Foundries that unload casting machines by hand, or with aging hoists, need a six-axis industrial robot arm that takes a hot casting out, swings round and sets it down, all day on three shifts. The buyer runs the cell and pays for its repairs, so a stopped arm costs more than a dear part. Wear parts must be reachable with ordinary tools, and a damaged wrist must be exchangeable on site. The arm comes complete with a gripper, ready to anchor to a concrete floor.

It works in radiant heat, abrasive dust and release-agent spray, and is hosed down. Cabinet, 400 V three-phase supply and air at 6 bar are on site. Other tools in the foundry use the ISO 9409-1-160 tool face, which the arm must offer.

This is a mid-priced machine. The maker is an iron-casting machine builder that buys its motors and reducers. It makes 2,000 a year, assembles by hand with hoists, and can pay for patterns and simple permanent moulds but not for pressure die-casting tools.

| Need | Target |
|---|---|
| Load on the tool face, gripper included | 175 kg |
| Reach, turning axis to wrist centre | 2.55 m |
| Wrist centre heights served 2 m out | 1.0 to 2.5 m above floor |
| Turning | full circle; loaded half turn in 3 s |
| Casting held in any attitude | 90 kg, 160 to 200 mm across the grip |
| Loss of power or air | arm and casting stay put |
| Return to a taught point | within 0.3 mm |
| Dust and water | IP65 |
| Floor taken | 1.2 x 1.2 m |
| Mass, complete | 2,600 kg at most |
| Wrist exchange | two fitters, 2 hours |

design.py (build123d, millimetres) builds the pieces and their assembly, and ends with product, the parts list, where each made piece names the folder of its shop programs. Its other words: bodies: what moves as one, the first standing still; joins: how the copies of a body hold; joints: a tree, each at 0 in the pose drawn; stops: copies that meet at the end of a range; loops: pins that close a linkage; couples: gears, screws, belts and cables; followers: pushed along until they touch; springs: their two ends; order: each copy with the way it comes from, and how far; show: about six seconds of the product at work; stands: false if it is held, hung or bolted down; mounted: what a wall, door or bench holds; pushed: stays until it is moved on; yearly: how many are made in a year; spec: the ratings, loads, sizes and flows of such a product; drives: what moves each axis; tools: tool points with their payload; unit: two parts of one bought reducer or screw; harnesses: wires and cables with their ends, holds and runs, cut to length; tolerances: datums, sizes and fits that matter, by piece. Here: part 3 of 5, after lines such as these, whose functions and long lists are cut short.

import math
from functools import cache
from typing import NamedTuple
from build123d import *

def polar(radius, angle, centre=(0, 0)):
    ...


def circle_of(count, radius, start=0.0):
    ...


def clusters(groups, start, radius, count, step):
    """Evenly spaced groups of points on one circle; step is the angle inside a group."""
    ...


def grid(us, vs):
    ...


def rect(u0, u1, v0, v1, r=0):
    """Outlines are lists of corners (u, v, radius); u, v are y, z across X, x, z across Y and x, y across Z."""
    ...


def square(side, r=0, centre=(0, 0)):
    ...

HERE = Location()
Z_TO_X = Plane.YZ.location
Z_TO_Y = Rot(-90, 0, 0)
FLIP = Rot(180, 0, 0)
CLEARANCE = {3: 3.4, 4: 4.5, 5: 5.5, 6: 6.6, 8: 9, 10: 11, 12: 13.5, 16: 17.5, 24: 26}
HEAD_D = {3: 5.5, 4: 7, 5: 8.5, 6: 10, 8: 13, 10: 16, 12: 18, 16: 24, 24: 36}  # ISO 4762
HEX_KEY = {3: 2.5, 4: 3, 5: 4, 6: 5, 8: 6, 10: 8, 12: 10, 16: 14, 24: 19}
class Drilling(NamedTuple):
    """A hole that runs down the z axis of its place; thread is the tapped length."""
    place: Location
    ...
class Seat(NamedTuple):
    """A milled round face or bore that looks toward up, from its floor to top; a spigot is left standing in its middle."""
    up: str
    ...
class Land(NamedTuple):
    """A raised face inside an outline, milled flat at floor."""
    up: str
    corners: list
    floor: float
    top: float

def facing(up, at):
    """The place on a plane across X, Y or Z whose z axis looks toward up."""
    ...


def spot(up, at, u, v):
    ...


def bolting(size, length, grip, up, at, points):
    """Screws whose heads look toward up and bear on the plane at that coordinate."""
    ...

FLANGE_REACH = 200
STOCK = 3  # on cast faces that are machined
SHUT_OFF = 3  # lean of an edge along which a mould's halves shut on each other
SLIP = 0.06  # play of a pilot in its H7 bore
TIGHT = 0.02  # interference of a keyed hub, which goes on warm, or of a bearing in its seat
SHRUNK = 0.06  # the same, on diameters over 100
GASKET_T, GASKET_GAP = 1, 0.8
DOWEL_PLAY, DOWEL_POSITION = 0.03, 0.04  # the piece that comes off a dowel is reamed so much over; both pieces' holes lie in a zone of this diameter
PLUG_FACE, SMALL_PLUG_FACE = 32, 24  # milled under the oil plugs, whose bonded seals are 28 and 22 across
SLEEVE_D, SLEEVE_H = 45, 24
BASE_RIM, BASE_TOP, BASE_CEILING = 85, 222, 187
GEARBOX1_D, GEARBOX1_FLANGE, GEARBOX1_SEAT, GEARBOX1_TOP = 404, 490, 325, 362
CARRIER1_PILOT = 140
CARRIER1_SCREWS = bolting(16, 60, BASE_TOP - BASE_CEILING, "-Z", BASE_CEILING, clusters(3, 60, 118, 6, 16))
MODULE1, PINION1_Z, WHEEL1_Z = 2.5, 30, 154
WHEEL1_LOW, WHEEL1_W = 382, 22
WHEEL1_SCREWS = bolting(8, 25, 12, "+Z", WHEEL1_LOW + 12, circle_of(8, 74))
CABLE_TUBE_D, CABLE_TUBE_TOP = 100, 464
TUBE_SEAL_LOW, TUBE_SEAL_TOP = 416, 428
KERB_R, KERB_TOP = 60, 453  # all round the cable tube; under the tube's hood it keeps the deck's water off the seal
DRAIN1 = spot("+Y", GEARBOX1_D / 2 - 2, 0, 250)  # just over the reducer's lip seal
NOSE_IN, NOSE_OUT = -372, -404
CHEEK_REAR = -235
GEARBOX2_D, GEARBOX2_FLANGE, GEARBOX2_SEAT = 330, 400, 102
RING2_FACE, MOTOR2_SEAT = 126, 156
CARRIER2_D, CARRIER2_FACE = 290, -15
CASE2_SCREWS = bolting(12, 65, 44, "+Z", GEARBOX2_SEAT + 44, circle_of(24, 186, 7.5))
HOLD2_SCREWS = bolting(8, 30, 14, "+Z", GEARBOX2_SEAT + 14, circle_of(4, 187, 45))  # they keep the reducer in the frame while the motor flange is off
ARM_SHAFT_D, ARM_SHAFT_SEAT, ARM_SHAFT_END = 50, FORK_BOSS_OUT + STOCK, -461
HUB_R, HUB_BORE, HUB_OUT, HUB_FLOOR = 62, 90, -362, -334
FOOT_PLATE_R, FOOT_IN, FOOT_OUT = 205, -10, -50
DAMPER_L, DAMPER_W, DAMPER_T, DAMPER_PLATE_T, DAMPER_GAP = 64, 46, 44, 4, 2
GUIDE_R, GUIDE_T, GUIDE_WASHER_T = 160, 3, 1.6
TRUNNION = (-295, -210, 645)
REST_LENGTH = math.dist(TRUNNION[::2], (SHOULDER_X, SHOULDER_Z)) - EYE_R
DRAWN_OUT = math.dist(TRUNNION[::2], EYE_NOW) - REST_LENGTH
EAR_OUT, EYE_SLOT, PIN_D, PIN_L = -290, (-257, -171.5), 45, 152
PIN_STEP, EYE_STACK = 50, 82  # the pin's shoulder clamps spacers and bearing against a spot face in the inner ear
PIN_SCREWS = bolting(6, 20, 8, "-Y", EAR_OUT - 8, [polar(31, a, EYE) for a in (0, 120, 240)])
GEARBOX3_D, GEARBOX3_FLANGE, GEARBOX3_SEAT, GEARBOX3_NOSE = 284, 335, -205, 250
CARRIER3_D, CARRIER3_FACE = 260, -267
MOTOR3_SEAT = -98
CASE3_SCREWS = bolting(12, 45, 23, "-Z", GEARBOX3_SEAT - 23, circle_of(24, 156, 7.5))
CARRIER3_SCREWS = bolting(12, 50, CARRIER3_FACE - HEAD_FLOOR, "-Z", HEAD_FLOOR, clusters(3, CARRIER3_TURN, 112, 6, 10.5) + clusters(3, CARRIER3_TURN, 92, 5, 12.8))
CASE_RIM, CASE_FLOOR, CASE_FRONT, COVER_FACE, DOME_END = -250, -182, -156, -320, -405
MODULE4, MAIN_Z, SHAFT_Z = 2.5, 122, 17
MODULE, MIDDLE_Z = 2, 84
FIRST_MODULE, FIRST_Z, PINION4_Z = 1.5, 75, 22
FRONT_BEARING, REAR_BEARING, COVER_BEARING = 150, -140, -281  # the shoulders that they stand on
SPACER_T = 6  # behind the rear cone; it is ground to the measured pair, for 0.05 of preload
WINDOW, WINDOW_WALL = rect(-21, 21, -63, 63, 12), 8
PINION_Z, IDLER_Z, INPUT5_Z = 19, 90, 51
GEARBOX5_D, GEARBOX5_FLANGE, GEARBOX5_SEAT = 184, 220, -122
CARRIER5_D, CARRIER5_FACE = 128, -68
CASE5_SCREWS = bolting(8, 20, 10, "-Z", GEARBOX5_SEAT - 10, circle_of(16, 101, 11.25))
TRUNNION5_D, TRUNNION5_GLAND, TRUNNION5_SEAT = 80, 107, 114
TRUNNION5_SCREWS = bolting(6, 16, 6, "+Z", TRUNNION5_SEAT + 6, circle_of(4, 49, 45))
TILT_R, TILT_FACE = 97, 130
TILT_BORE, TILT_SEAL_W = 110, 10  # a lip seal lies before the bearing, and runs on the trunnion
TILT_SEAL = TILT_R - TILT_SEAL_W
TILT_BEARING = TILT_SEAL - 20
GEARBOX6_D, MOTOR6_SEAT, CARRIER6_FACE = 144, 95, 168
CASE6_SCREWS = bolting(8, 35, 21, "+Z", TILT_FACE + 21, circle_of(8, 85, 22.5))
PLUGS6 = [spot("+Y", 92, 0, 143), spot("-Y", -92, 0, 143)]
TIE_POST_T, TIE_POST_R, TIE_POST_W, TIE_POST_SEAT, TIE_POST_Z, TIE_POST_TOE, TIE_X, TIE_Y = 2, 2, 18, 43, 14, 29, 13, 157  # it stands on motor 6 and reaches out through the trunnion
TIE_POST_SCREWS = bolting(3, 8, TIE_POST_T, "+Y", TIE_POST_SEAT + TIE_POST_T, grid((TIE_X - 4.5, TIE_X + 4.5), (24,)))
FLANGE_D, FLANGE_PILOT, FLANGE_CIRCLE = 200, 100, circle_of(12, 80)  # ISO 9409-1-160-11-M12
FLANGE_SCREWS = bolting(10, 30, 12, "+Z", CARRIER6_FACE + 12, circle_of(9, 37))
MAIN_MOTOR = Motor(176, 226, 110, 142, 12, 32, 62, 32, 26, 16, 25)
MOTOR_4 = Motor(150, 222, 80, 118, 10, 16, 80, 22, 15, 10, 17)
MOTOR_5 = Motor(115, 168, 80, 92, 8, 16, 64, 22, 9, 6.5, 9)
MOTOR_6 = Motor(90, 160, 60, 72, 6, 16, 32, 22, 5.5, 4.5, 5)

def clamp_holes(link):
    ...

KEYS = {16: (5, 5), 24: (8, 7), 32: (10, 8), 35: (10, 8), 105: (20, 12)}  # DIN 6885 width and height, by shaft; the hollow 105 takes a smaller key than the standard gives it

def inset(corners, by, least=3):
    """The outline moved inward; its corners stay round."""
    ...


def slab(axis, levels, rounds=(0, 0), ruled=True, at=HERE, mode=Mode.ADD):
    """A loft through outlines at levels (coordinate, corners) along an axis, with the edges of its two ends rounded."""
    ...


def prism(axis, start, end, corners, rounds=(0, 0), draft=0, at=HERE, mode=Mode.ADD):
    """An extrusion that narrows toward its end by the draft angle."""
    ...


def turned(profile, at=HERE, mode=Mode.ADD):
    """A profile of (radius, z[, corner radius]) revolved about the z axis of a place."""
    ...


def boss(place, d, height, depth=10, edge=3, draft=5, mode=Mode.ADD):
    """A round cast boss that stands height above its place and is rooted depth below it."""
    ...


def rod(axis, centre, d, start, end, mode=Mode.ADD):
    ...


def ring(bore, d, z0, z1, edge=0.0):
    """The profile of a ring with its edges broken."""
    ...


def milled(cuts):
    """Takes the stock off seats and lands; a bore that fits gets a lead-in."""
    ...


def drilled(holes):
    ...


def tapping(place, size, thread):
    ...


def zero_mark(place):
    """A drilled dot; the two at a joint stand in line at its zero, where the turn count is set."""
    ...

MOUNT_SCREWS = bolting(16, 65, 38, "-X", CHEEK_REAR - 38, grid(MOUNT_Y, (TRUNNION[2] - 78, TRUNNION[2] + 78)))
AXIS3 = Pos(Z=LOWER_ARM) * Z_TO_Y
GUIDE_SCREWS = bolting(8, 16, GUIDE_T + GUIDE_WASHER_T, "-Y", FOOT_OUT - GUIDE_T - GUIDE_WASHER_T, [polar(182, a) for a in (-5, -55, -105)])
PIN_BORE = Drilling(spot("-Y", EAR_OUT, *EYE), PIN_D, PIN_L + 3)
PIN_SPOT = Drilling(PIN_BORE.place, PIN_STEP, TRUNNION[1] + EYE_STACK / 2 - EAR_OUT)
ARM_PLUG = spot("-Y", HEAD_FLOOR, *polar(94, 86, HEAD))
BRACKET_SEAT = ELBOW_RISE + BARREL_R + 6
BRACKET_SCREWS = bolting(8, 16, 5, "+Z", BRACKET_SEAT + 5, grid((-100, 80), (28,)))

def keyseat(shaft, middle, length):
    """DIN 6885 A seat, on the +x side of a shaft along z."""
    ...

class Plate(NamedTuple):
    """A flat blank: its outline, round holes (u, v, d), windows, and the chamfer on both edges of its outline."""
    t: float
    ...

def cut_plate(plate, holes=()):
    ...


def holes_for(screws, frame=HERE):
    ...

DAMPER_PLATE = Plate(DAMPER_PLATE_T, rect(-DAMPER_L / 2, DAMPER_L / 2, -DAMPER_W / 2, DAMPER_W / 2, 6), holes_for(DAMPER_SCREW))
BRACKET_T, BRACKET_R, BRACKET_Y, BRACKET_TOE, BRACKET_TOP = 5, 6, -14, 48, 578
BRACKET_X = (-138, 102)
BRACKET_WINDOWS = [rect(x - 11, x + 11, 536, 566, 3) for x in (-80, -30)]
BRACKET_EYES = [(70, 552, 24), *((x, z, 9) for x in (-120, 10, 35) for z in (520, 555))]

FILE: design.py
VALVE_AT, DISTRIBUTOR_AT = spot("-Y", BRACKET_Y, 10, 455), spot("-Y", BRACKET_Y, -15, 362)
VALVE_SCREWS = bolting(5, 40, 34, "+Z", 34, grid((-42, 42), (0,)))

DISTRIBUTOR_SCREWS = bolting(5, 40, 34, "+Z", 34, grid((-96, 96), (0,)))
BRACKET_HOLES = [*VALVE_SCREWS.tapped(VALVE_AT, through=BRACKET_T), *DISTRIBUTOR_SCREWS.tapped(DISTRIBUTOR_AT, through=BRACKET_T)]


def make_valve_bracket():
    inner_y, inner_z = BRACKET_Y + BRACKET_T, BRACKET_SEAT + BRACKET_T
    with BuildPart() as bracket:
        prism("X", *BRACKET_X, [(BRACKET_TOE, BRACKET_SEAT, 0), (BRACKET_TOE, inner_z, 0), (inner_y, inner_z, BRACKET_R), (inner_y, BRACKET_TOP, 0), (BRACKET_Y, BRACKET_TOP, 0), (BRACKET_Y, BRACKET_SEAT, BRACKET_R + BRACKET_T)])
        drilled([*BRACKET_SCREWS.clear(), *BRACKET_HOLES, *(Drilling(spot("-Y", BRACKET_Y, x, z), d, BRACKET_T + 1) for x, z, d in BRACKET_EYES)])
        for window in BRACKET_WINDOWS:
            prism("Y", BRACKET_Y, inner_y, window, mode=Mode.SUBTRACT)
    return bracket.part


TIE_POST_TOP, TIE_HOLE_Y, TIE_HOLE = TIE_Y + 4, TIE_Y - 8, 8


def make_tie_post():
    """Motor 6's cables are tied to it. From here they coil round axis 5, which winds the loop up and neither twists them nor works on their plugs."""
    inner_y, inner_z = TIE_POST_SEAT + TIE_POST_T, TIE_POST_Z + TIE_POST_T
    with BuildPart() as post:
        prism("X", TIE_X - TIE_POST_W / 2, TIE_X + TIE_POST_W / 2, [(TIE_POST_SEAT, TIE_POST_TOE, 0), (inner_y, TIE_POST_TOE, 0), (inner_y, inner_z, TIE_POST_R), (TIE_POST_TOP, inner_z, 0), (TIE_POST_TOP, TIE_POST_Z, 0),
                                                     (TIE_POST_SEAT, TIE_POST_Z, TIE_POST_R + TIE_POST_T)])
        drilled([*TIE_POST_SCREWS.clear(), Drilling(spot("-Z", TIE_POST_Z, TIE_X, TIE_HOLE_Y), TIE_HOLE, TIE_POST_T + 1)])
    return post.part


# ---------------------------------------------------------------- turned pieces


def revolved(profile, holes=()):
    with BuildPart() as part:
        turned(profile)
        if holes:
            drilled(holes)
    return part.part


def fit(d):
    """The radius of a pilot that slips into a bore d."""
    return (d - SLIP) / 2


GUIDE_SLEEVE = ring(25, SLEEVE_D - SLIP, 0, SLEEVE_H, 1)
CABLE_TUBE = [(48, BASE_TOP - 12), (69, BASE_TOP - 12), (fit(CARRIER1_PILOT), BASE_TOP - 11), (fit(CARRIER1_PILOT), BASE_TOP - 6), (CABLE_TUBE_D / 2 + 0.5, BASE_TOP - 6), (CABLE_TUBE_D / 2 + 0.5, TUBE_SEAL_LOW - 14),
              (CABLE_TUBE_D / 2, TUBE_SEAL_LOW - 12), (CABLE_TUBE_D / 2, CABLE_TUBE_TOP - 2), (CABLE_TUBE_D / 2 - 1, CABLE_TUBE_TOP), (45, CABLE_TUBE_TOP), (45, BASE_TOP - 8)]  # its flange centres it in the base
HOOD_SEAT = (CABLE_TUBE_D - SHRUNK) / 2
TUBE_HOOD = [(KERB_R + 3, KERB_TOP - 7), (KERB_R + 6, KERB_TOP - 7), (KERB_R + 6, KERB_TOP + 10), (55, CABLE_TUBE_TOP + 5), (48, CABLE_TUBE_TOP + 5), (45.5, CABLE_TUBE_TOP + 3.5), (44.5, CABLE_TUBE_TOP + 1.5), (44.5, CABLE_TUBE_TOP),
             (HOOD_SEAT, CABLE_TUBE_TOP), (HOOD_SEAT, KERB_TOP + 2), (KERB_R + 3, KERB_TOP + 2)]
ARM_SHAFT_FITS = ARM_SHAFT_D / 2 + TIGHT, ARM_SHAFT_D / 2 - 0.01  # pressed into the cheek; the bearing floats on its g6 end, as the reducer locates the arm
ARM_SHAFT = [(0, ARM_SHAFT_END), (36, ARM_SHAFT_END), (37, ARM_SHAFT_END + 1), (37, ARM_SHAFT_SEAT), (ARM_SHAFT_FITS[0], ARM_SHAFT_SEAT), (ARM_SHAFT_FITS[0], NOSE_IN), (ARM_SHAFT_FITS[1], NOSE_IN),
             (ARM_SHAFT_FITS[1], HUB_FLOOR), (ARM_SHAFT_D / 2 - 1.5, HUB_FLOOR + 3), (0, HUB_FLOOR + 3)]
ARM_SHAFT_HOLES = [tapping(spot("-Z", ARM_SHAFT_END, 0, 0), 16, 30), Drilling(spot("-Z", ARM_SHAFT_END, -20, 0), 10, 2)]  # for the puller
MOTOR_FLANGE = [(55, RING2_FACE - 6), (fit(280) - 1, RING2_FACE - 6), (fit(280), RING2_FACE - 5), (fit(280), RING2_FACE), (206, RING2_FACE), (206, RING2_FACE + 18), (204, RING2_FACE + 20), (138, RING2_FACE + 20),
                (128, MOTOR2_SEAT), (56, MOTOR2_SEAT), (55, MOTOR2_SEAT - 1)]
FLANGE_PLUGS = [Pos(*polar(156, a), RING2_FACE + 20) for a in (-90, 90)]
MOTOR_FLANGE_HOLES = [*CASE2_SCREWS.clear(depth=20), *MAIN_MOTOR.screws.tapped(Pos(Z=MOTOR2_SEAT)), *(Drilling(p, 20, 30, 25) for p in FLANGE_PLUGS)]
IDLER_PIN = [(0, -22), (8.2, -22), (9.03, -20), (9.03, 0), (9.7, 0), (10, 0.5), (10, 14), (14, 14), (14, 17), (13, 18), (0, 18)]
TRUNNION5_JOURNAL, TRUNNION5_R = 34.99, fit(TRUNNION5_D)
TRUNNION5 = [(32, TILT_BEARING), (34, TILT_BEARING), (TRUNNION5_JOURNAL, TILT_BEARING + 1), (TRUNNION5_JOURNAL, TILT_SEAL + 1), (TRUNNION5_R - 2, TILT_SEAL + 1), (TRUNNION5_R, TILT_SEAL + 4.5), (TRUNNION5_R, TRUNNION5_SEAT),
             (57, TRUNNION5_SEAT), (57, TRUNNION5_SEAT + 6), (35, TRUNNION5_SEAT + 6), (30, TRUNNION5_SEAT), (30, TILT_BEARING + 2)]  # the bearing floats on its g6 seat, as the reducer locates the tilt body
TOOL_FLANGE = [(20, CARRIER6_FACE), (60, CARRIER6_FACE), (60, CARRIER6_FACE - 3), (61, CARRIER6_FACE - 4), (69, CARRIER6_FACE - 4), (69, 180), (72, 184), (FLANGE_D / 2 - 1, 184), (FLANGE_D / 2, 185),
               (FLANGE_D / 2, FLANGE_REACH - 1), (FLANGE_D / 2 - 1, FLANGE_REACH), (FLANGE_PILOT / 2 + 1, FLANGE_REACH), (FLANGE_PILOT / 2, FLANGE_REACH - 1), (FLANGE_PILOT / 2, CARRIER6_FACE + 12), (20, CARRIER6_FACE + 12)]
TOOL_FLANGE_HOLES = [*FLANGE_SCREWS.clear(), *(Drilling(Pos(*p, FLANGE_REACH), 12, 26, 21) for p in FLANGE_CIRCLE[1:]), Drilling(Pos(*FLANGE_CIRCLE[0], FLANGE_REACH), 12, 18, reamed=True),
                     zero_mark(spot("+X", FLANGE_D / 2, 0, FLANGE_REACH - 8))]
BEARING_SPACER = ring(110.2, 124, 0, SPACER_T, 0.5)


def make_guide_sleeve():
    return revolved(GUIDE_SLEEVE)


def make_cable_tube():
    return revolved(CABLE_TUBE)


def make_motor_flange():
    return revolved(MOTOR_FLANGE, MOTOR_FLANGE_HOLES)


def make_idler_pin():
    return revolved(IDLER_PIN)


def make_wrist_trunnion():
    with BuildPart() as trunnion:
        turned(TRUNNION5)
        turned(gland(TRUNNION5_R, TRUNNION5_GLAND), mode=Mode.SUBTRACT)
        drilled(TRUNNION5_SCREWS.clear())
    return trunnion.part


def make_tool_flange():
    return revolved(TOOL_FLANGE, TOOL_FLANGE_HOLES)


def make_bearing_spacer():
    return revolved(BEARING_SPACER)


def make_tube_hood():
    return revolved(TUBE_HOOD)


def make_lower_arm_shaft():
    return revolved(ARM_SHAFT, ARM_SHAFT_HOLES)


# ---------------------------------------------------------------- gears

BACKLASH = 0.1  # off each gear that has a reducer behind it, and off motor 4's pinion, whose mesh thus bears 0.18 of centre error
FINE = 0.03  # off the other gears of axis 4: their meshes bear 0.08 of centre error, where the seats hold 0.03; 1.9 arcmin at the tube, 0.11 at the flange


class Gear(NamedTuple):
    """Spur teeth from z0 to z1 on a turned blank; a tooth and the keyway lie on +x."""
    module: float
    teeth: int
    z0: float
    z1: float
    blank: list
    bore: float = 0
    backlash: float = BACKLASH


def tip(module, teeth):
    return module * (teeth + 2) / 2


def disc_gear(module, teeth, bore, z0, z1, hub=None, backlash=BACKLASH):
    r, b = tip(module, teeth), bore / 2
    hub_r, low, high = hub or (r, z0, z1)
    below, above = [(hub_r, low), (hub_r, z0)] * (low < z0), [(hub_r, z1), (hub_r, high)] * (high > z1)
    return Gear(module, teeth, z0, z1, [(b + 0.5, low), *below, (r, z0), (r, z1), *above, (b + 0.5, high), (b, high - 0.5), (b, low + 0.5)], bore, backlash)


WHEEL1_TOP = WHEEL1_LOW + WHEEL1_W
CENTRE_WHEEL = Gear(MODULE1, WHEEL1_Z, WHEEL1_LOW, WHEEL1_TOP, [(61, WHEEL1_LOW), (tip(MODULE1, WHEEL1_Z), WHEEL1_LOW), (tip(MODULE1, WHEEL1_Z), WHEEL1_TOP), (174, WHEEL1_TOP), (166, WHEEL1_LOW + 12), (60, WHEEL1_LOW + 12), (60, WHEEL1_LOW + 1)])
PINION1 = disc_gear(MODULE1, PINION1_Z, 32, -MAIN_MOTOR.reach, 26 - MAIN_MOTOR.reach, (26, -MAIN_MOTOR.reach, MAIN_MOTOR.keyed - MAIN_MOTOR.reach))
PINION = disc_gear(MODULE, PINION_Z, 16, 0, 22)
MAIN_WHEEL = disc_gear(MODULE4, MAIN_Z, 105, -228, -188, (64, -228, REAR_BEARING - 38), FINE)
PULLER_HOLES = [tapping(spot("-Z", MAIN_WHEEL.z0, *p), 12, 24) for p in circle_of(3, 90, 60)]
MIDDLE_WHEEL = disc_gear(MODULE, MIDDLE_Z, 35, -256, -234, (30, -265, -230), FINE)
MIDDLE_SEAT = (MIDDLE_WHEEL.bore + 0.05) / 2  # shrunk on, the wheel holds 950 Nm without its key; the drive's peak is 485
FIRST_WHEEL = disc_gear(FIRST_MODULE, FIRST_Z, 24, -210, -188, (20, -210, -184), FINE)
PINION4 = disc_gear(FIRST_MODULE, PINION4_Z, MOTOR_4.shaft, 0, MOTOR_4.keyed)
INPUT_WHEEL = disc_gear(MODULE, INPUT5_Z, 16, -163, -146, (20, -164, -142))
IDLER = Gear(MODULE, IDLER_Z, -2, 14, [(21, -2), (tip(MODULE, IDLER_Z), -2), (tip(MODULE, IDLER_Z), 14), (24, 14), ((47 - TIGHT) / 2, 13.5), ((47 - TIGHT) / 2, 0), (21, 0)])
FIRST_JOURNAL, SECOND_JOURNAL = 20.01 / 2, 25.01 / 2  # k5
SECOND_PINION = Gear(MODULE4, SHAFT_Z, -230, -186, [(0, COVER_BEARING), (12, COVER_BEARING), (SECOND_JOURNAL, COVER_BEARING + 0.5), (SECOND_JOURNAL, -266), (15.5, -266), (MIDDLE_SEAT, -264.5), (MIDDLE_SEAT, -230),
                                                  (tip(MODULE4, SHAFT_Z), -230), (tip(MODULE4, SHAFT_Z), -186), (15.5, -186), (15.5, CASE_FLOOR), (SECOND_JOURNAL, CASE_FLOOR), (SECOND_JOURNAL, CASE_FLOOR + 14.5), (12, CASE_FLOOR + 15), (0, CASE_FLOOR + 15)], backlash=FINE)
FIRST_PINION = Gear(MODULE, SHAFT_Z, -258, -232, [(0, COVER_BEARING), (9.5, COVER_BEARING), (FIRST_JOURNAL, COVER_BEARING + 0.5), (FIRST_JOURNAL, -267), (13, -267), (13, -258), (tip(MODULE, SHAFT_Z), -258), (tip(MODULE, SHAFT_Z), -232), (14, -232), (14, -210),
                                                (12 + TIGHT / 2, -210), (12 + TIGHT / 2, CASE_FLOOR - 1), (11.5, CASE_FLOOR), (FIRST_JOURNAL, CASE_FLOOR), (FIRST_JOURNAL, CASE_FLOOR + 13.5), (9.5, CASE_FLOOR + 14), (0, CASE_FLOOR + 14)], backlash=FINE)
SECOND_KEY, FIRST_KEY = (-248, 28), (-197, 22)


def teeth_outline(module, teeth, backlash):
    """Involute teeth of 20 degrees, 2.25 modules deep."""
    pressure = math.radians(20)
    pitch_r = module * teeth / 2
    base_r, root_r, tip_r = pitch_r * math.cos(pressure), pitch_r - 1.25 * module, pitch_r + 1.15 * module

    def half(r):
        roll = math.acos(base_r / max(r, base_r))
        return math.degrees((math.pi * module / 2 - backlash) / (2 * pitch_r) + math.tan(pressure) - pressure - math.tan(roll) + roll)

    low = max(base_r, root_r)
    radii, edges = [low + (tip_r - low) * share for share in ((0, 0.12, 0.35, 0.65, 1) if teeth < 50 else (0, 0.5, 1))], []
    for k in range(teeth):
        at = k * 360 / teeth
        for side in (-1, 1):
            flank = [polar(r, at + side * half(r)) for r in radii]
            edges += [Edge.make_three_point_arc(*flank[j:j + 3]) for j in range(0, len(flank) - 1, 2)]
            if root_r < low:
                edges.append(Edge.make_line(polar(root_r, at + side * half(low)), polar(low, at + side * half(low))))
        edges.append(Edge.make_line(polar(tip_r, at - half(tip_r)), polar(tip_r, at + half(tip_r))))
        edges.append(Edge.make_three_point_arc(*(polar(root_r, a) for a in (at + half(low), at + 180 / teeth, at + 360 / teeth - half(low)))))
    return Face(Wire(edges))


def keyway(shaft, z0, z1):
    width, height = KEYS[shaft]
    prism("Z", z0, z1, rect(0, shaft / 2 + 0.4 * height + 0.3, -width / 2, width / 2), mode=Mode.SUBTRACT)


def toothed(gear, holes=(), seat=None):
    with BuildPart() as part:
        turned(gear.blank)
        if gear.bore:
            keyway(gear.bore, gear.z0 - 20, gear.z1 + 20)
        if seat:
            keyseat(*seat)
        if holes:
            drilled(holes)
        gaps = Face(Wire.make_circle(tip(gear.module, gear.teeth) + 5), [teeth_outline(gear.module, gear.teeth, gear.backlash).outer_wire()])
        extrude(Pos(Z=gear.z0) * gaps, gear.z1 - gear.z0, dir=(0, 0, 1), mode=Mode.SUBTRACT)
    return part.part


def make_centre_wheel():
    return toothed(CENTRE_WHEEL, WHEEL1_SCREWS.clear())


def make_axis_1_pinion():
    return toothed(PINION1)


def make_motor_pinion():
    return toothed(PINION)


def make_axis_4_pinion():
    return toothed(PINION4)


def make_main_wheel():
    return toothed(MAIN_WHEEL, PULLER_HOLES)


def make_middle_wheel():
    return toothed(MIDDLE_WHEEL)


def make_first_wheel():
    return toothed(FIRST_WHEEL)


def make_second_pinion_shaft():
    return toothed(SECOND_PINION, seat=(MIDDLE_WHEEL.bore, *SECOND_KEY))


def make_first_pinion_shaft():
    return toothed(FIRST_PINION, seat=(FIRST_WHEEL.bore, *FIRST_KEY))


def make_idler():
    return toothed(IDLER)


def make_input_wheel():
    return toothed(INPUT_WHEEL)


def meshed(turn, teeth, toward, other):
    """The turn of a gear of other teeth that meshes, in the direction toward, with one that stands at turn."""
    return toward + 180 + (180 + (toward - turn) * teeth) / other


# ---------------------------------------------------------------- balancer

REAR_FACE, FRONT_FACE, TRUNNION_D, TRUNNION_ROOT, TRUNNION_END = -139, 400, 50, 180, 218
BALL_D, BALL_W, RACE_D, RACE_W, MOUNT_GAP = 66, 35, 75, 28, 1.5  # spherical plain bearing ISO 12240-1 E 50
ROD_D, ROD_REAR, ROD_FRONT, EYE_THREAD = 60, -113, 394, 48
OUTER_SEATS, INNER_SEATS = (-110, 349), (-92, 366)  # of the springs, on piston and housing
REAR_T = 12
REAR_PLATE_SCREWS = bolting(10, 30, REAR_T, "-Z", REAR_FACE - REAR_T, clusters(3, 90, 178, 3, 13))
CAP_T, CAP_R = 4, 102
CAP_SCREWS = bolting(8, 16, CAP_T + GASKET_GAP, "-Z", REAR_FACE - REAR_T - GASKET_GAP - CAP_T, circle_of(4, 89, 45))
SLEEVE_SCREWS = bolting(10, 30, 13, "+Z", FRONT_FACE + 13, circle_of(6, 88, 30))
PISTON_SCREWS = bolting(12, 45, 20, "-Z", ROD_REAR - 20, circle_of(4, 18, 45))
REAR_OUTLINE = [(*polar(r, 90 + 120 * k + a), corner) for k in range(3) for r, a, corner in ((184, -48, 120), (198, -17, 30), (198, 0, 150), (198, 17, 30), (184, 48, 120))]
REAR_PLATE_BLANK = Plate(REAR_T, inset(REAR_OUTLINE, 2), [(0, 0, 130), *holes_for(REAR_PLATE_SCREWS)])
JACK_HOLES = [tapping(Pos(*p, REAR_T), 12, REAR_T + 5) for p in circle_of(4, 89)]  # under the cap's rim: four screws there press the piston forward for fitting
REAR_PLATE_HOLES = [*CAP_SCREWS.tapped(Pos(Z=REAR_T - REAR_FACE), through=REAR_T), *JACK_HOLES]
CAP_GASKET = Plate(GASKET_T, square(2 * CAP_R - 2, CAP_R - 2), [(0, 0, 150), *holes_for(CAP_SCREWS)])  # it also covers the jack screws' threads
HOUSING_CUTS = [cut for up, s in (("+Y", 1), ("-Y", -1)) for cut in (Seat(up, (0, 0), 80, s * TRUNNION_END, s * (TRUNNION_END + 6)), Seat(up, (0, 0), 124, s * TRUNNION_ROOT, s * TRUNNION_END, spigot=TRUNNION_D + TIGHT))]
LIFTING_BOSS = spot("-X", -194, 0, 130)
HOUSING_HOLES = [*REAR_PLATE_SCREWS.tapped(), *SLEEVE_SCREWS.tapped(), tapping(LIFTING_BOSS, 12, 20)]


@cache
def balancer_outside():
    with BuildPart() as body:
        turned([(0, -100), (172, -100), (172, 362, 16), (136, 364), (130, 379, 8), (106, 380, 4), (103, FRONT_FACE + STOCK), (0, FRONT_FACE + STOCK)])
        prism("Z", REAR_FACE - STOCK, -86, REAR_OUTLINE, (0, 6))
        for up, side in (("+Y", 1), ("-Y", -1)):
            boss(spot(up, side * (TRUNNION_ROOT + STOCK), 0, 0), 92, 0, depth=26, edge=0, draft=25)
            boss(spot(up, side * (TRUNNION_END + STOCK), 0, 0), TRUNNION_D + 2 * STOCK, 0, depth=56, edge=0, draft=1)
        boss(LIFTING_BOSS, 34, 0, depth=32, edge=4)  # for the lifting eye
    return body.part


@cache
def balancer_room():
    return revolved([(0, -200), (161, -200), (161, OUTER_SEATS[1], 4), (118, OUTER_SEATS[1]), (116, INNER_SEATS[1], 4), (65 - STOCK, INNER_SEATS[1]), (65 - STOCK, 460), (0, 460)])


def make_balancer_housing():
    with BuildPart() as housing:
        add(balancer_outside())
        add(balancer_room(), mode=Mode.SUBTRACT)
        milled([Seat("-Z", (0, 0), 420, REAR_FACE, REAR_FACE - STOCK), Seat("+Z", (0, 0), 220, FRONT_FACE, FRONT_FACE + STOCK), Seat("+Z", (0, 0), 130, INNER_SEATS[1] - 1, FRONT_FACE, True), *HOUSING_CUTS])
        drilled(HOUSING_HOLES)
    return housing.part


def make_rear_plate():
    return cut_plate(REAR_PLATE_BLANK, REAR_PLATE_HOLES)


def make_cap_gasket():
    return cut_plate(CAP_GASKET)


CAP = [(0, 24), (44, 24, 10), (76, CAP_T, 6), (CAP_R - 0.2, CAP_T), (CAP_R, 0), (74, 0, 8), (43, 20, 8), (0, 20)]
CAP_HOLES = [Drilling(Pos(*p, CAP_T), CLEARANCE[8], CAP_T + 1) for p in CAP_SCREWS.points]
PISTON = [(0, ROD_REAR - 20), (62, ROD_REAR - 20), (75, -112, 5), (100, -112, 5), (110, -131, 3), (120, -131, 5), (155, -121, 3), (156, OUTER_SEATS[0]), (118, OUTER_SEATS[0]), (116, INNER_SEATS[0], 3), (70, INNER_SEATS[0]),
          (64, -72, 5), (ROD_D / 2 + 1, -72), (ROD_D / 2, -73), (ROD_D / 2, ROD_REAR), (0, ROD_REAR)]
PISTON_ROD = [(0, ROD_REAR), (fit(ROD_D) - 1, ROD_REAR), (fit(ROD_D), ROD_REAR + 1), (fit(ROD_D), ROD_FRONT - 3), (fit(ROD_D) - 1, ROD_FRONT), (EYE_THREAD / 2, ROD_FRONT), (EYE_THREAD / 2, ROD_FRONT - 68),
              (EYE_THREAD / 2 - 1, ROD_FRONT - 68), (EYE_THREAD / 2 - 1, ROD_FRONT - 80), (0, ROD_FRONT - 80)]
BUSHES, BUSH_L = (103, 300), 50  # the piston has 175 of travel: axis 2 takes 148, and 168 with its damper crushed to the screw
ROD_SEAL_AT, WIPER_AT = 372, 380
ROD_GUIDE = [(35, BUSHES[0]), (40, BUSHES[0]), (44, BUSHES[0] + 22), (48.5, 348), (fit(130), 370), (fit(130), FRONT_FACE), (102, FRONT_FACE), (102, FRONT_FACE + 13), (58, FRONT_FACE + 13), (37, WIPER_AT + 5), (37, WIPER_AT),
             (35, WIPER_AT), (35, ROD_SEAL_AT), (34, ROD_SEAL_AT), (34, BUSHES[1]), (31.5, BUSHES[1]), (31.5, BUSHES[0] + BUSH_L), (34, BUSHES[0] + BUSH_L), (34, BUSHES[0] + 1)]
GREASE_LEAN, GREASE_SPOT_D, GREASE_SPOT_DEPTH = 30, 12, 4  # the drill starts on a spot face that is square to it
BUSH_GREASE_WAY = Drilling(Pos(-66, 0, FRONT_FACE + 13) * Rot(Y=-GREASE_LEAN) * Pos(Z=-GREASE_SPOT_DEPTH), 8, 66, 12)  # it ends behind the seal
ROD_GUIDE_HOLES = [*SLEEVE_SCREWS.clear(), BUSH_GREASE_WAY]
ROD_HOLES = [*PISTON_SCREWS.tapped(), *(Drilling(Rot(Z=a) * spot("+X", ROD_D / 2, 0, ROD_REAR + 20), 8, 8) for a in (0, 180))]  # a pin spanner holds the rod while the eye is screwed in
ROD_BUSH = ring(ROD_D + 0.06, 68.05, 0, BUSH_L, 0.6)  # pressing closes its bore by 0.04, which leaves 0.08 of play
BUSH_GROOVE_W, BUSH_GROOVE_R = 4, 31.2  # grease passes along it to the next bush
EYE_SPACER_L = (EYE_STACK - 36) / 2
EYE_SPACER = [(22.55, 0), (27, 0), (27.5, 0.5), (27.5, EYE_SPACER_L - 6), (26.5, EYE_SPACER_L - 5), (PIN_STEP / 2 - 0.2, EYE_SPACER_L - 5), (PIN_STEP / 2 - 0.2, EYE_SPACER_L), (22.85, EYE_SPACER_L), (22.55, EYE_SPACER_L - 0.3)]
PIN_SHOULDER = PIN_SPOT.depth - EYE_STACK
PIN_DRAW = 0.3  # the head stands this far off the ear, so that its screws clamp the stack
EYE_PIN = [(0, -PIN_L), (PIN_D / 2 - 1.5, -PIN_L), (PIN_D / 2 - 0.01, 3 - PIN_L), (PIN_D / 2 - 0.01, -PIN_SHOULDER), (PIN_STEP / 2 - 0.01, -PIN_SHOULDER), (PIN_STEP / 2 - 0.01, PIN_DRAW), (38, PIN_DRAW), (38, 7), (37, 8), (0, 8)]
EYE_PIN_HOLES = [*PIN_SCREWS.clear(PIN_BORE.place.inverse()), tapping(Pos(Z=PIN_SCREWS.grip), 12, 20)]  # the thread is for the puller
# The springs have ground ends and give 120 and 57 N/mm: 38 kN with the arm upright and 64 kN at full stroke, where the wire bears 700 MPa. That leaves axis 2 at most its rated torque to hold.
# They are coiled hot from 51CrV4 bar, hardened, peened and preset; EN 13906-1 allows such bar 780 MPa, which it doesn't reach even at the end of the piston's travel
SPRINGS = {"outer": (312, 35, 5.75, 662, OUTER_SEATS), "inner": (224, 25, 8.5, 686, INNER_SEATS)}  # outside, wire, active coils, free length, seats


def make_rear_cap():
    return revolved(CAP, CAP_HOLES)


def make_piston():
    return revolved(PISTON, PISTON_SCREWS.clear())


def make_piston_rod():
    return revolved(PISTON_ROD, ROD_HOLES)


def make_rod_guide():
    with BuildPart() as guide:
        turned(ROD_GUIDE)
        turned(ring(0, GREASE_SPOT_D, 0, 2 * GREASE_SPOT_DEPTH), BUSH_GREASE_WAY.place, Mode.SUBTRACT)
        drilled(ROD_GUIDE_HOLES)
    return guide.part


def make_rod_bush():
    with BuildPart() as bush:
        turned(ROD_BUSH)
        prism("Z", 0, BUSH_L, rect(0, BUSH_GROOVE_R, -BUSH_GROOVE_W / 2, BUSH_GROOVE_W / 2), mode=Mode.SUBTRACT)
    return bush.part


def make_eye_spacer():
    return revolved(EYE_SPACER)


def make_eye_pin():
    return revolved(EYE_PIN, EYE_PIN_HOLES)


def spring_length(which):
    rear, front = SPRINGS[which][4]
    return front - rear - DRAWN_OUT


def make_spring(which):
    """The room that the coils take."""
    outside, wire = SPRINGS[which][:2]
    return revolved(ring(outside - 2 * wire, outside, 0, spring_length(which)))


EYE_W = 70
EYE_SHANK = [(0, ROD_FRONT - 62), (EYE_THREAD / 2 - 1.5, ROD_FRONT - 62), (EYE_THREAD / 2, ROD_FRONT - 60.5), (EYE_THREAD / 2, ROD_FRONT - 5), (22, ROD_FRONT - 5), (22, ROD_FRONT)]
EYE_CUTS = [*(Seat(up, (0, REST_LENGTH), 156, s * EYE_W / 2, s * (EYE_W / 2 + STOCK)) for up, s in (("-Y", -1), ("+Y", 1))), Seat("+Y", (0, REST_LENGTH), 100 - 2 * TIGHT, -EYE_W / 2 - 0.5, EYE_W / 2, True)]
GREASE_WAY = Drilling(Pos(Z=REST_LENGTH + 74), 8, 26, 12)  # to the groove in the bearing's outer ring


@cache
def eye_casting():
    with BuildPart() as body:
        half = EYE_W / 2 + STOCK
        turned([(47.5, -half), (72, -half, 6), (74, 0), (72, half, 6), (47.5, half), (45.5, 0)], Pos(Z=REST_LENGTH) * Z_TO_Y)
        turned([(0, ROD_FRONT - 66), (27, ROD_FRONT - 64.5), (27, ROD_FRONT - 4), (33, ROD_FRONT - 3), (33, REST_LENGTH - 60), (0, REST_LENGTH - 60)], Rot(Z=90))
    return body.part


def make_rod_eye():
    with BuildPart() as eye:
        add(eye_casting())
        turned([*EYE_SHANK, (40, ROD_FRONT), (40, ROD_FRONT - 70), (0, ROD_FRONT - 70)], mode=Mode.SUBTRACT)
        milled(EYE_CUTS)
        drilled([GREASE_WAY])
    return eye.part


MOUNT_FOOT = CHEEK_REAR - TRUNNION[0]
MOUNTS = [Pos(*TRUNNION) * Rot(X=turn) * Pos(Z=TRUNNION_ROOT + MOUNT_GAP) for turn in (90, -90)]
RACE_SEAT = (BALL_W + RACE_W) / 2 - MOUNT_GAP
MOUNT_CORE = [(0, -2), (RACE_D / 2 - 2.5, -2), (RACE_D / 2 - 3.5, RACE_SEAT - STOCK), (30, RACE_SEAT - STOCK), (29, 51, 3), (0, 51)]
MOUNT_HOLES = MOUNT_SCREWS.clear(MOUNTS[0].inverse())[:2]
MOUNT_CUTS = [Land("-Z", rect(-70, 72, -104, 104), 0, -2), Seat("-Z", (0, 0), RACE_D, RACE_SEAT, 0, True), Seat("-Z", (0, 0), BALL_D, RACE_SEAT + 10, RACE_SEAT), Land("+X", rect(-104, 104, -8, 72), MOUNT_FOOT, MOUNT_FOOT + 6),
              *(Seat("-X", tuple(h.place.position)[1:], 27, h.place.position.X, h.place.position.X - 2) for h in MOUNT_HOLES)]


@cache
def mount_casting():
    with BuildPart() as body:
        foot, shoulder = MOUNT_FOOT + 4, MOUNT_FOOT - MOUNT_SCREWS.grip - 2
        prism("Z", -2, 62, [(foot, -96, 4), (foot, 96, 4), (shoulder, 96, 6), (shoulder, 61, 3), (-61, 61, 60), (-61, -61, 60), (shoulder, -61, 3), (shoulder, -96, 6)], (0, 2), draft=1.1)
        turned([(0, 60), (38, 60), (35, 70, 3), (26, 70, 2), (23, 64), (8, 64), (7, 67), (0, 67)])
        turned(MOUNT_CORE, mode=Mode.SUBTRACT)
    return body.part


def make_trunnion_mount():
    with BuildPart() as mount:
        add(mount_casting())
        milled(MOUNT_CUTS)
        drilled(MOUNT_HOLES)
    return mount.part


# ---------------------------------------------------------------- mouldings

GUIDE_DEPTH, GUIDE_SPAN = 225, (-115, 5)
GUIDE_SECTION = [(198, 0), (198, GUIDE_T), (GUIDE_R + GUIDE_T, GUIDE_T, 5), (GUIDE_R - 6 + GUIDE_T, GUIDE_DEPTH, 23), (118, GUIDE_DEPTH), (118, GUIDE_DEPTH - GUIDE_T), (GUIDE_R - 6, GUIDE_DEPTH - GUIDE_T, 20), (GUIDE_R, 0, 8)]


def guide_sector(section):
    with BuildPart() as sector:
        turned(section)
        prism("Z", -1, GUIDE_DEPTH + 1, [(0, 0, 0), (*polar(300, GUIDE_SPAN[0]), 0), (*polar(400, sum(GUIDE_SPAN) / 2), 0), (*polar(300, GUIDE_SPAN[1]), 0)], draft=SHUT_OFF, mode=Mode.INTERSECT)
    return sector.part


def make_cable_guide():
    """The black drum before the lower arm's foot, which keeps the harness off the joint."""
    with BuildPart() as guide:
        add(guide_sector(GUIDE_SECTION))
        drilled(GUIDE_SCREWS.clear(facing("-Y", FOOT_OUT).inverse()))
    return guide.part


def make_damper():
    """90 Shore A, 3 kN/mm, bonded to its plate. A drive's peak torque squeezes it by 19 of the 32 that it stands over the screw's head, and 1 kJ by 26."""
    with BuildPart() as damper:
        prism("Z", DAMPER_PLATE_T, DAMPER_T, DAMPER_PLATE.corners, (0, 2), draft=1)
        turned([(0, DAMPER_PLATE_T), (7, DAMPER_PLATE_T), (7.5, DAMPER_T), (0, DAMPER_T)], mode=Mode.SUBTRACT)
    return damper.part


def make_window_plug():
    with BuildPart() as plug:
        prism("Z", 0, 4, rect(-30, 30, -72, 72, 16), (0, 2), draft=3)
        slab("Z", [(-WINDOW_WALL - 5, inset(WINDOW, 1.5)), (-WINDOW_WALL, inset(WINDOW, -0.8))])  # the bead that catches behind the wall
        prism("Z", -WINDOW_WALL, 0, WINDOW)
        prism("Z", -WINDOW_WALL - 5, 1.2, inset(WINDOW, 2.6), draft=1, mode=Mode.SUBTRACT)
    return plug.part


# ---------------------------------------------------------------- gripper, along the tool's axis from the wrist centre

ADAPTER_TOP, POST_SIDE, POST_WALL, POST_END, CROSS_T = 216, 90, 6, 545, 12
GRIPPER_Y, GRIPPER_H, JAW_OUT, JAW_TRAVEL = 40, 100, 160, 40
GRIPPER_AT = Pos(0, GRIPPER_Y, POST_END + CROSS_T)
ADAPTER = [(30, FLANGE_REACH - 6), (fit(FLANGE_PILOT) - 1, FLANGE_REACH - 6), (fit(FLANGE_PILOT), FLANGE_REACH - 5), (fit(FLANGE_PILOT), FLANGE_REACH), (102, FLANGE_REACH), (102, ADAPTER_TOP - 1), (101, ADAPTER_TOP), (30, ADAPTER_TOP)]
ADAPTER_SCREWS = bolting(12, 30, ADAPTER_TOP - FLANGE_REACH, "+Z", ADAPTER_TOP, FLANGE_CIRCLE[1::2])
ADAPTER_HOLES = [*ADAPTER_SCREWS.clear(), Drilling(Pos(*FLANGE_CIRCLE[0], ADAPTER_TOP), 12 + DOWEL_PLAY, 18, reamed=True)]
GRIPPER_SCREWS = bolting(10, 30, CROSS_T, "-Z", -CROSS_T, grid((-50, 50), (-150, 150)))
CROSS_BLANK = Plate(CROSS_T, rect(-66, 66, -166, 166, 16), [*holes_for(GRIPPER_SCREWS), (0, -GRIPPER_Y, 70)])
FORK_T, NUT_H = 25, 10.8
FORK_SCREWS = bolting(12, 45, FORK_T, "+Z", FORK_T, grid((-35, 35), (0,)))
FORK_HALF = [(196, -32, 70), (185, 332, 12), (159, 332, 12), (146, 30, 70)]  # the whole grip on the outer screws makes 110 MPa in a prong's root
FORK_BLANK = Plate(FORK_T, FORK_HALF + [(-x, y, r) for x, y, r in FORK_HALF[::-1]])
GRIP_SCREWS = bolting(12, 50, 35, "-Z", -35, grid((-172, 172), (150, 312)))
GRIPPER_FORK_HOLES = [*FORK_SCREWS.clear(), *GRIP_SCREWS.tapped(through=FORK_T)]
JAWS = [GRIPPER_AT * Rot(Z=turn) for turn in (0, 180)]
FORK_AT = spot("-Y", -JAW_OUT, 0, GRIPPER_H + 34)
HOLDING_VALVE_AT = spot("+X", 75, -5, 32)
HOLDING_VALVE_SCREWS = bolting(5, 30, 20, "+Z", 20, grid((0,), (-14, 14)))


def make_tool_adapter():
    return revolved(ADAPTER, ADAPTER_HOLES)


def make_tool_post():
    with BuildPart() as post:
        with BuildSketch(Plane.XY.offset(ADAPTER_TOP)):
            RectangleRounded(POST_SIDE, POST_SIDE, 2 * POST_WALL)
            RectangleRounded(POST_SIDE - 2 * POST_WALL, POST_SIDE - 2 * POST_WALL, POST_WALL, mode=Mode.SUBTRACT)
        extrude(amount=POST_END - ADAPTER_TOP)
        drilled(clamp_holes("tool"))
    return post.part


def make_cross_plate():
    return cut_plate(CROSS_BLANK)


def make_gripper_fork():
    return cut_plate(FORK_BLANK, GRIPPER_FORK_HOLES)


# ---------------------------------------------------------------- bought parts


def hexagon(across_flats):
    return [(*p, 0) for p in circle_of(6, across_flats / math.sqrt(3))]

@cache
def make_screw(size, length):
    """ISO 4762."""
    r, head = size / 2, HEAD_D[size] / 2
    with BuildPart() as screw:
        turned([(0, -length), (r - 0.4, -length), (r, 0.4 - length), (r, 0), (head, 0), (head, 0.9 * size), (head - 0.09 * size, size), (0, size)])
        prism("Z", 0.45 * size, size, hexagon(HEX_KEY[size]), mode=Mode.SUBTRACT)
    return screw.part


def screws(joint, frame=HERE):
    return [place * make_screw(joint.size, joint.length) for place in joint.places(frame)]


@cache
def make_oil_plug(size=20, head=5.5, key=10):
    """DIN 908, on its bonded seal."""
    r = size / 2
    with BuildPart() as plug:
        turned([(0, -12), (r - 1, -12), (r, -11), (r, 0), (r + 4, 0), (r + 4, 1.5), (r + 2.5, 1.5), (r + 2.5, head), (0, head)])
        prism("Z", -3, head, hexagon(key), mode=Mode.SUBTRACT)
    return plug.part


@cache
def make_ring(bore, d, width):
    return revolved(ring(bore, d, 0, width))


@cache
def make_dowel(d, length):
    return revolved([(0, 0), (0.4 * d, 0), (d / 2, d / 10), (d / 2, length - d / 10), (0.4 * d, length), (0, length)])


@cache
def make_key(shaft, length):
    width, height = KEYS[shaft]
    with BuildPart() as key:
        prism("X", 0, height, rect(-width / 2, width / 2, -length / 2, length / 2, width / 2))
    return key.part


def key_place(shaft, middle):
    return Pos(shaft / 2 - 0.6 * KEYS[shaft][1], 0, middle)


BEARINGS = {"6204": (20, 47, 14), "NJ205": (25, 52, 15), "6014": (70, TILT_BORE, TILT_SEAL - TILT_BEARING), "22309": (45, 100, 36), "2210": (ARM_SHAFT_D, HUB_BORE, HUB_FLOOR - HUB_OUT), "32022": (110, 170, 38), "32026": (130, 200, 45)}


@cache
def make_bearing_ring(name, outer):
    """An NJ bearing's inner ring has one flange, and slides out."""
    bore, d, width = BEARINGS[name]
    split, rib = bore / 2 + 0.16 * (d - bore), 0.05 * (d - bore)
    gap = 0.03 * outer
    race = [(split + gap, 0), (split + gap, 0.3 * width + gap), (split - rib + gap, 0.3 * width + gap), (split - rib + gap, 0.7 * width - gap), (split + gap, 0.7 * width - gap), (split + gap, width)]
    if name.startswith("NJ") and not outer:
        race[3:] = [(split - rib, width)]
    edge, inward = (d / 2, -0.3) if outer else (bore / 2, 0.3)
    return revolved([(edge, 0.3), (edge + inward, 0), *race, (edge + inward, width), (edge, width - 0.3)])


@cache
def make_trunnion_ball():
    with BuildPart() as ball:
        Sphere(BALL_D / 2)
        turned(ring(TRUNNION_D, RACE_D, -BALL_W / 2, BALL_W / 2), mode=Mode.INTERSECT)
    return ball.part


@cache
def make_trunnion_race():
    with BuildPart() as race:
        turned(ring(TRUNNION_D, RACE_D, -RACE_W / 2, RACE_W / 2, 0.6))
        Sphere(BALL_D / 2 + 0.03, mode=Mode.SUBTRACT)
    return race.part


@cache
def make_lip_seal(shaft, d, width):
    """DIN 3760 A, drawn as it sits: free, its rubber case is 0.3 larger and its lip 1.5 smaller"""
    r, outside = shaft / 2, d / 2
    return revolved([(r + 3, 0), (outside - 0.5, 0), (outside, 0.5), (outside, width), (outside - 2, width), (outside - 2, 2), (r + 4, 2), (r + 2, width - 1), (r, width - 1), (r, width - 3)])


@cache
def make_o_ring(bore):
    with BuildPart() as o_ring:
        Torus(bore / 2 + 1.5, 1.5)
    return o_ring.part


def make_rod_seal():
    """A U-ring with its lips toward the grease; rod and bore press each in by 0.4."""
    r = fit(ROD_D)
    return revolved([(r - 0.4, 0.5), (r + 1.2, 0), (r + 2.5, 3.5), (33.8, 0), (35.4, 0.5), (35.4, 2), (35, 4), (35, 7), (r, 7), (r, 4), (r - 0.4, 2)])


def make_rod_wiper():
    r = fit(ROD_D)
    return revolved([(r + 1.5, 0), (37, 0), (37, 5), (r + 3, 5), (r + 0.6, 8), (r, 8), (r, 7), (r + 1.5, 4)])


def make_lock_nut():
    """KMK 20; its locking insert is left out"""
    with BuildPart() as nut:
        turned(ring(100, 130, 0, 18, 1))
        with PolarLocations(65, 4):
            Box(8, 10, 40, mode=Mode.SUBTRACT)
    return nut.part


def rotor_r(motor):
    return 0.26 * motor.side


def motor_sockets(motor):
    """The mouths of the power and the resolver socket."""
    if motor is MOTOR_6:
        return [spot("+X", motor.side / 2 + 8, 0, MOTOR6_SEAT + along) for along in (-7, 7)]
    return [spot("+X", motor.side / 2 + (8 if motor is MOTOR_5 else 20), across_, motor.length - 46) for across_ in ((-14, 14) if motor is MOTOR_5 else (-20, 20))]


def motor_outline(motor, shrink=0):
    """A square with a notch at each corner, over the flange screws."""
    s, n = motor.side / 2 - shrink, motor.hole_pitch / 2 - HEAD_D[motor.screw] / 2 - 2
    return [(*tuple(Vector(u, v).rotate(Axis.Z, 90 * k))[:2], r) for k in range(4) for u, v, r in ((s, n - 2, 4), (n, n, 7), (n - 2, s, 4))]


@cache
def make_motor_stator(motor):
    rear = motor.length - 18
    with BuildPart() as stator:
        prism("Z", 0, motor.screws.grip, square(motor.side, motor.screw + 4))
        for start, end, shrink in ((motor.screws.grip, 0.2 * rear, 0.5), (0.2 * rear, 0.74 * rear, 2), (0.74 * rear, rear, 0.5)):  # end shield, stack, brake housing
            prism("Z", start, end, motor_outline(motor, shrink))
        turned([(0, -4), (fit(motor.pilot) - 0.5, -4), (fit(motor.pilot), -3.5), (fit(motor.pilot), 0), (0, 0)])
        turned(ring(motor.pilot, motor.pilot + 9, 0, 2.4), mode=Mode.SUBTRACT)
        if motor.side > 120:  # the tie bolts' heads lie in a recess beside each notch
            for place in (Rot(Z=90 * k) * Pos(motor.side / 2 - 8, motor_outline(motor)[0][1] - 5, 0.82 * rear) for k in range(4)):
                prism("Z", 0, 0.18 * rear, rect(-7, 20, -7, 20, 6), at=place, mode=Mode.SUBTRACT)
                add(place * make_screw(6, 10))
        neck = motor.shaft / 2 + 4.03
        turned([(0, -4), (neck, -4), (neck, 24), (rotor_r(motor) + 1, 24), (rotor_r(motor) + 1, 0.68 * rear), (0.36 * motor.side, 0.68 * rear), (0.36 * motor.side, rear), (0, rear)], mode=Mode.SUBTRACT)
        for mouth, d in zip(motor_sockets(motor), (26, 14)):
            if motor.side > 120:
                turned([(0, -22), (d / 2 + 2, -22), (d / 2 + 2, -14), (d / 2, -14), (d / 2, 0), (0, 0)], mouth)
            else:
                prism("Z", -10, 0, rect(-11, 11, -6, 6), at=mouth)
        drilled(motor.screws.clear() + TIE_POST_THREADS * (motor is MOTOR_6))
    return stator.part


@cache
def make_motor_rotor(motor):
    rear, neck, (width, height) = motor.length - 18, motor.shaft / 2 + 4, KEYS[motor.shaft]
    r = (motor.shaft + TIGHT) / 2
    with BuildPart() as rotor:
        turned([(0, -motor.reach), (r - 0.5, -motor.reach), (r, 0.5 - motor.reach), (r, motor.keyed - motor.reach), (neck, motor.keyed - motor.reach), (neck, 24.1), (rotor_r(motor), 24.1), (rotor_r(motor), 0.68 * rear - 0.1),
                (8, 0.68 * rear - 0.1), (8, rear), (0, rear)])
        prism("X", 0, motor.shaft / 2 + 0.4 * height, rect(-width / 2, width / 2, 2 - motor.reach, motor.keyed - 2 - motor.reach, width / 2))
    return rotor.part


@cache
def make_motor_brake(motor):
    rear = motor.length - 18
    return revolved(ring(16.06, 0.72 * motor.side, 0.68 * rear, 0.88 * rear, 1))


@cache
def make_motor_resolver(motor):
    rear = motor.length - 18
    return revolved(ring(16.6, 52, 0.88 * rear, rear, 1))


@cache
def make_motor_lid(motor):
    with BuildPart() as lid:
        prism("Z", motor.length - 18, motor.length, motor_outline(motor), (0, 3))
        rod("Z", (0, 0), 0.7 * motor.side, motor.length - 18, motor.length - 5, Mode.SUBTRACT)
        if motor.side > 120:  # the heads of its four sunk screws
            for p in circle_of(4, 0.4 * motor.side, 45):
                turned(ring(HEAD_D[5], 11, motor.length - 4, motor.length), Pos(*p), Mode.SUBTRACT)
                prism("Z", motor.length - 3, motor.length, hexagon(HEX_KEY[5]), at=Pos(*p), mode=Mode.SUBTRACT)
    return lid.part


# Cycloidal reducers: case, carrier and input, each as its section
RUN = 0.05


def gland(r, z, toward=1):
    """The groove for a 3 mm O-ring in a pilot, in the order of a profile that runs toward +z or -z."""
    floor = round(r - 2.5, 1)
    return [(r, z - 2), (floor, z - 2), (floor, z + 2), (r, z + 2)][::toward]


def face_gland(bore, z, into):
    """The groove for a 3 mm O-ring in a face, from the inside out."""
    return [(bore / 2 - 1, z), (bore / 2 - 1, z + 2.4 * into), (bore / 2 + 3.5, z + 2.4 * into), (bore / 2 + 3.5, z)]


GLAND1, GLAND3, NOSE_GLAND, GLAND5, GLAND6 = GEARBOX1_SEAT + 7, GEARBOX3_SEAT + 8, -120, GEARBOX5_SEAT + 8, TILT_FACE - 18
TUBE_RING, FLANGE_RING, PORT_RING, CARRIER2_RING, CARRIER5_RING = MAIN_MOTOR.pilot + 2, 340, 26, 265, 116  # bores of the O-rings in faces
PORT3 = AXIS3.inverse() * ARM_PLUG * Pos(Z=-CARRIER3_SCREWS.grip)
CASE1 = [(175 + RUN, 227), (198, 227), (GEARBOX1_D / 2, 231), (GEARBOX1_D / 2, GEARBOX1_SEAT - 35), (GEARBOX1_FLANGE / 2, GEARBOX1_SEAT - 35), (GEARBOX1_FLANGE / 2, GEARBOX1_SEAT), (fit(GEARBOX1_D), GEARBOX1_SEAT),
         *gland(fit(GEARBOX1_D), GLAND1), (fit(GEARBOX1_D), GEARBOX1_TOP - 2), (199, GEARBOX1_TOP), (67, GEARBOX1_TOP), (67, 350 + RUN), (185 + RUN, 350 + RUN), (185 + RUN, 245 - RUN), (175 + RUN, 245 - RUN)]
CARRIER1 = [(51, BASE_TOP - 6), *face_gland(TUBE_RING, BASE_TOP - 6, 1), (fit(CARRIER1_PILOT), BASE_TOP - 6), (fit(CARRIER1_PILOT), BASE_TOP), (175, BASE_TOP), (175, 245), (185, 245), (185, 350), (66, 350), (66, 320), (76, 320), (76, 300), (51, 300)]
INPUT1 = [(52, 300 + RUN), (75, 300 + RUN), (75, 320 - RUN), (66 - RUN, 320 - RUN), (66 - RUN, 364), (86, 364), (86, WHEEL1_LOW), (fit(120), WHEEL1_LOW), (fit(120), WHEEL1_LOW + 8), (52, WHEEL1_LOW + 8)]
CASE2 = [(CARRIER2_D / 2 + RUN, -3), (160, -3), (fit(GEARBOX2_D), 2), (fit(GEARBOX2_D), GEARBOX2_SEAT), (GEARBOX2_FLANGE / 2, GEARBOX2_SEAT), (GEARBOX2_FLANGE / 2, RING2_FACE), *face_gland(FLANGE_RING, RING2_FACE, -1)[::-1], (140, RING2_FACE), (140, 90 + RUN),
         (152 + RUN, 90 + RUN), (152 + RUN, 15 - RUN), (CARRIER2_D / 2 + RUN, 15 - RUN)]
CARRIER2 = [(0, CARRIER2_FACE), *face_gland(CARRIER2_RING, CARRIER2_FACE, 1), (fit(CARRIER2_D), CARRIER2_FACE), (fit(CARRIER2_D), 15), (152, 15), (152, 90), (25 + RUN, 90), (25 + RUN, 40), (0, 40)]
CASE3 = [(CARRIER3_D / 2 + RUN, -258), (138, -258), (GEARBOX3_D / 2, -254), (GEARBOX3_D / 2, GEARBOX3_SEAT - 23), (GEARBOX3_FLANGE / 2, GEARBOX3_SEAT - 23), (GEARBOX3_FLANGE / 2, GEARBOX3_SEAT), (fit(GEARBOX3_D), GEARBOX3_SEAT),
         *gland(fit(GEARBOX3_D), GLAND3), (fit(GEARBOX3_D), -142), (138, -138), (fit(GEARBOX3_NOSE), -138), *gland(fit(GEARBOX3_NOSE), NOSE_GLAND), (fit(GEARBOX3_NOSE), MOTOR3_SEAT),
         (55, MOTOR3_SEAT), (55, -132), (26, -132), (26, -140), (115, -140), (115, -164 + RUN), (135 + RUN, -164 + RUN), (135 + RUN, -240 - RUN), (CARRIER3_D / 2 + RUN, -240 - RUN)]
CARRIER3 = [(0, CARRIER3_FACE), (fit(CARRIER3_D), CARRIER3_FACE), (fit(CARRIER3_D), -240), (135, -240), (135, -164), (25 + RUN, -164), (25 + RUN, -214), (0, -214)]
CASE5 = [(CARRIER5_D / 2 + RUN, -77), (74, -77), (78, -81), (78, -100), (fit(GEARBOX5_D) - 2, -100), (fit(GEARBOX5_D), -102), *gland(fit(GEARBOX5_D), GLAND5, -1), (fit(GEARBOX5_D), GEARBOX5_SEAT), (GEARBOX5_FLANGE / 2, GEARBOX5_SEAT),
         (GEARBOX5_FLANGE / 2, GEARBOX5_SEAT - CASE5_SCREWS.grip), (92, GEARBOX5_SEAT - CASE5_SCREWS.grip), (90, -140), (61, -140), (61, -132 - RUN), (82 + RUN, -132 - RUN), (82 + RUN, -106 + RUN),
         (69 + RUN, -106 + RUN), (69 + RUN, -88 + RUN), (CARRIER5_D / 2 + RUN, -88 + RUN)]
CARRIER5 = [(0, CARRIER5_FACE), *face_gland(CARRIER5_RING, CARRIER5_FACE, -1), (fit(CARRIER5_D), CARRIER5_FACE), (fit(CARRIER5_D), -88), (69, -88), (69, -106), (82, -106), (82, -132),
            (12 + RUN, -132), (12 + RUN, -100), (17, -100), (17, -84), (0, -84)]
CASE6 = [(30, MOTOR6_SEAT), (fit(GEARBOX6_D), MOTOR6_SEAT), *gland(fit(GEARBOX6_D), GLAND6), (fit(GEARBOX6_D), TILT_FACE), (96, TILT_FACE), (96, 158), (94, 160), (60 + RUN, 160), (60 + RUN, 150 + RUN), (65 + RUN, 150 + RUN), (65 + RUN, 118 - RUN), (30, 118 - RUN)]
CARRIER6 = [(14 + RUN, 118), (65, 118), (65, 150), (fit(120), 150), (fit(120), CARRIER6_FACE), (0, CARRIER6_FACE), (0, 150), (14 + RUN, 150)]
CARRIER1_HOLES, INPUT1_HOLES = CARRIER1_SCREWS.tapped(), WHEEL1_SCREWS.tapped(through=18)
CASE2_HOLES = [*CASE2_SCREWS.clear(below=20), *HOLD2_SCREWS.clear(), *(Drilling(p * Pos(Z=-20), 10, 16) for p in FLANGE_PLUGS), *(Drilling(spot(up, y, 0, RING2_FACE - 13), 8, 18) for up, y in (("-Y", 139), ("+Y", -139)))]  # with its oil ports
CASE3_HOLES = [*CASE3_SCREWS.clear(), *MAIN_MOTOR.screws.tapped(Pos(Z=MOTOR3_SEAT)), Drilling(spot("+Y", GEARBOX3_D / 2, 0, -152), 10, 30)]
CARRIER3_HOLES = [*CARRIER3_SCREWS.tapped(), Drilling(PORT3, 10, 105)]
MOTOR6_AT = Pos(Z=MOTOR6_SEAT) * FLIP
TIE_POST_THREADS = TIE_POST_SCREWS.tapped((Z_TO_X * MOTOR6_AT).inverse())
CASE6_HOLES = [*CASE6_SCREWS.clear(), *MOTOR_6.screws.tapped(MOTOR6_AT), *(Drilling(p, 14, 28, 14) for p in PLUGS6)]
CASE_SEATS = {1: [Seat("+Y", (0, DRAIN1.position.Z), PLUG_FACE, DRAIN1.position.Y, GEARBOX1_D / 2 + 1)], 2: [Seat("+Z", p, 14.5, GEARBOX2_SEAT + HOLD2_SCREWS.grip, RING2_FACE + 1) for p in HOLD2_SCREWS.points],
              6: [*(Seat("+Z", p, 14.5, TILT_FACE + CASE6_SCREWS.grip, 161) for p in CASE6_SCREWS.points), *(Seat(up, (0, p.position.Z), SMALL_PLUG_FACE, p.position.Y, 1.1 * p.position.Y) for up, p in zip(("+Y", "-Y"), PLUGS6))]}
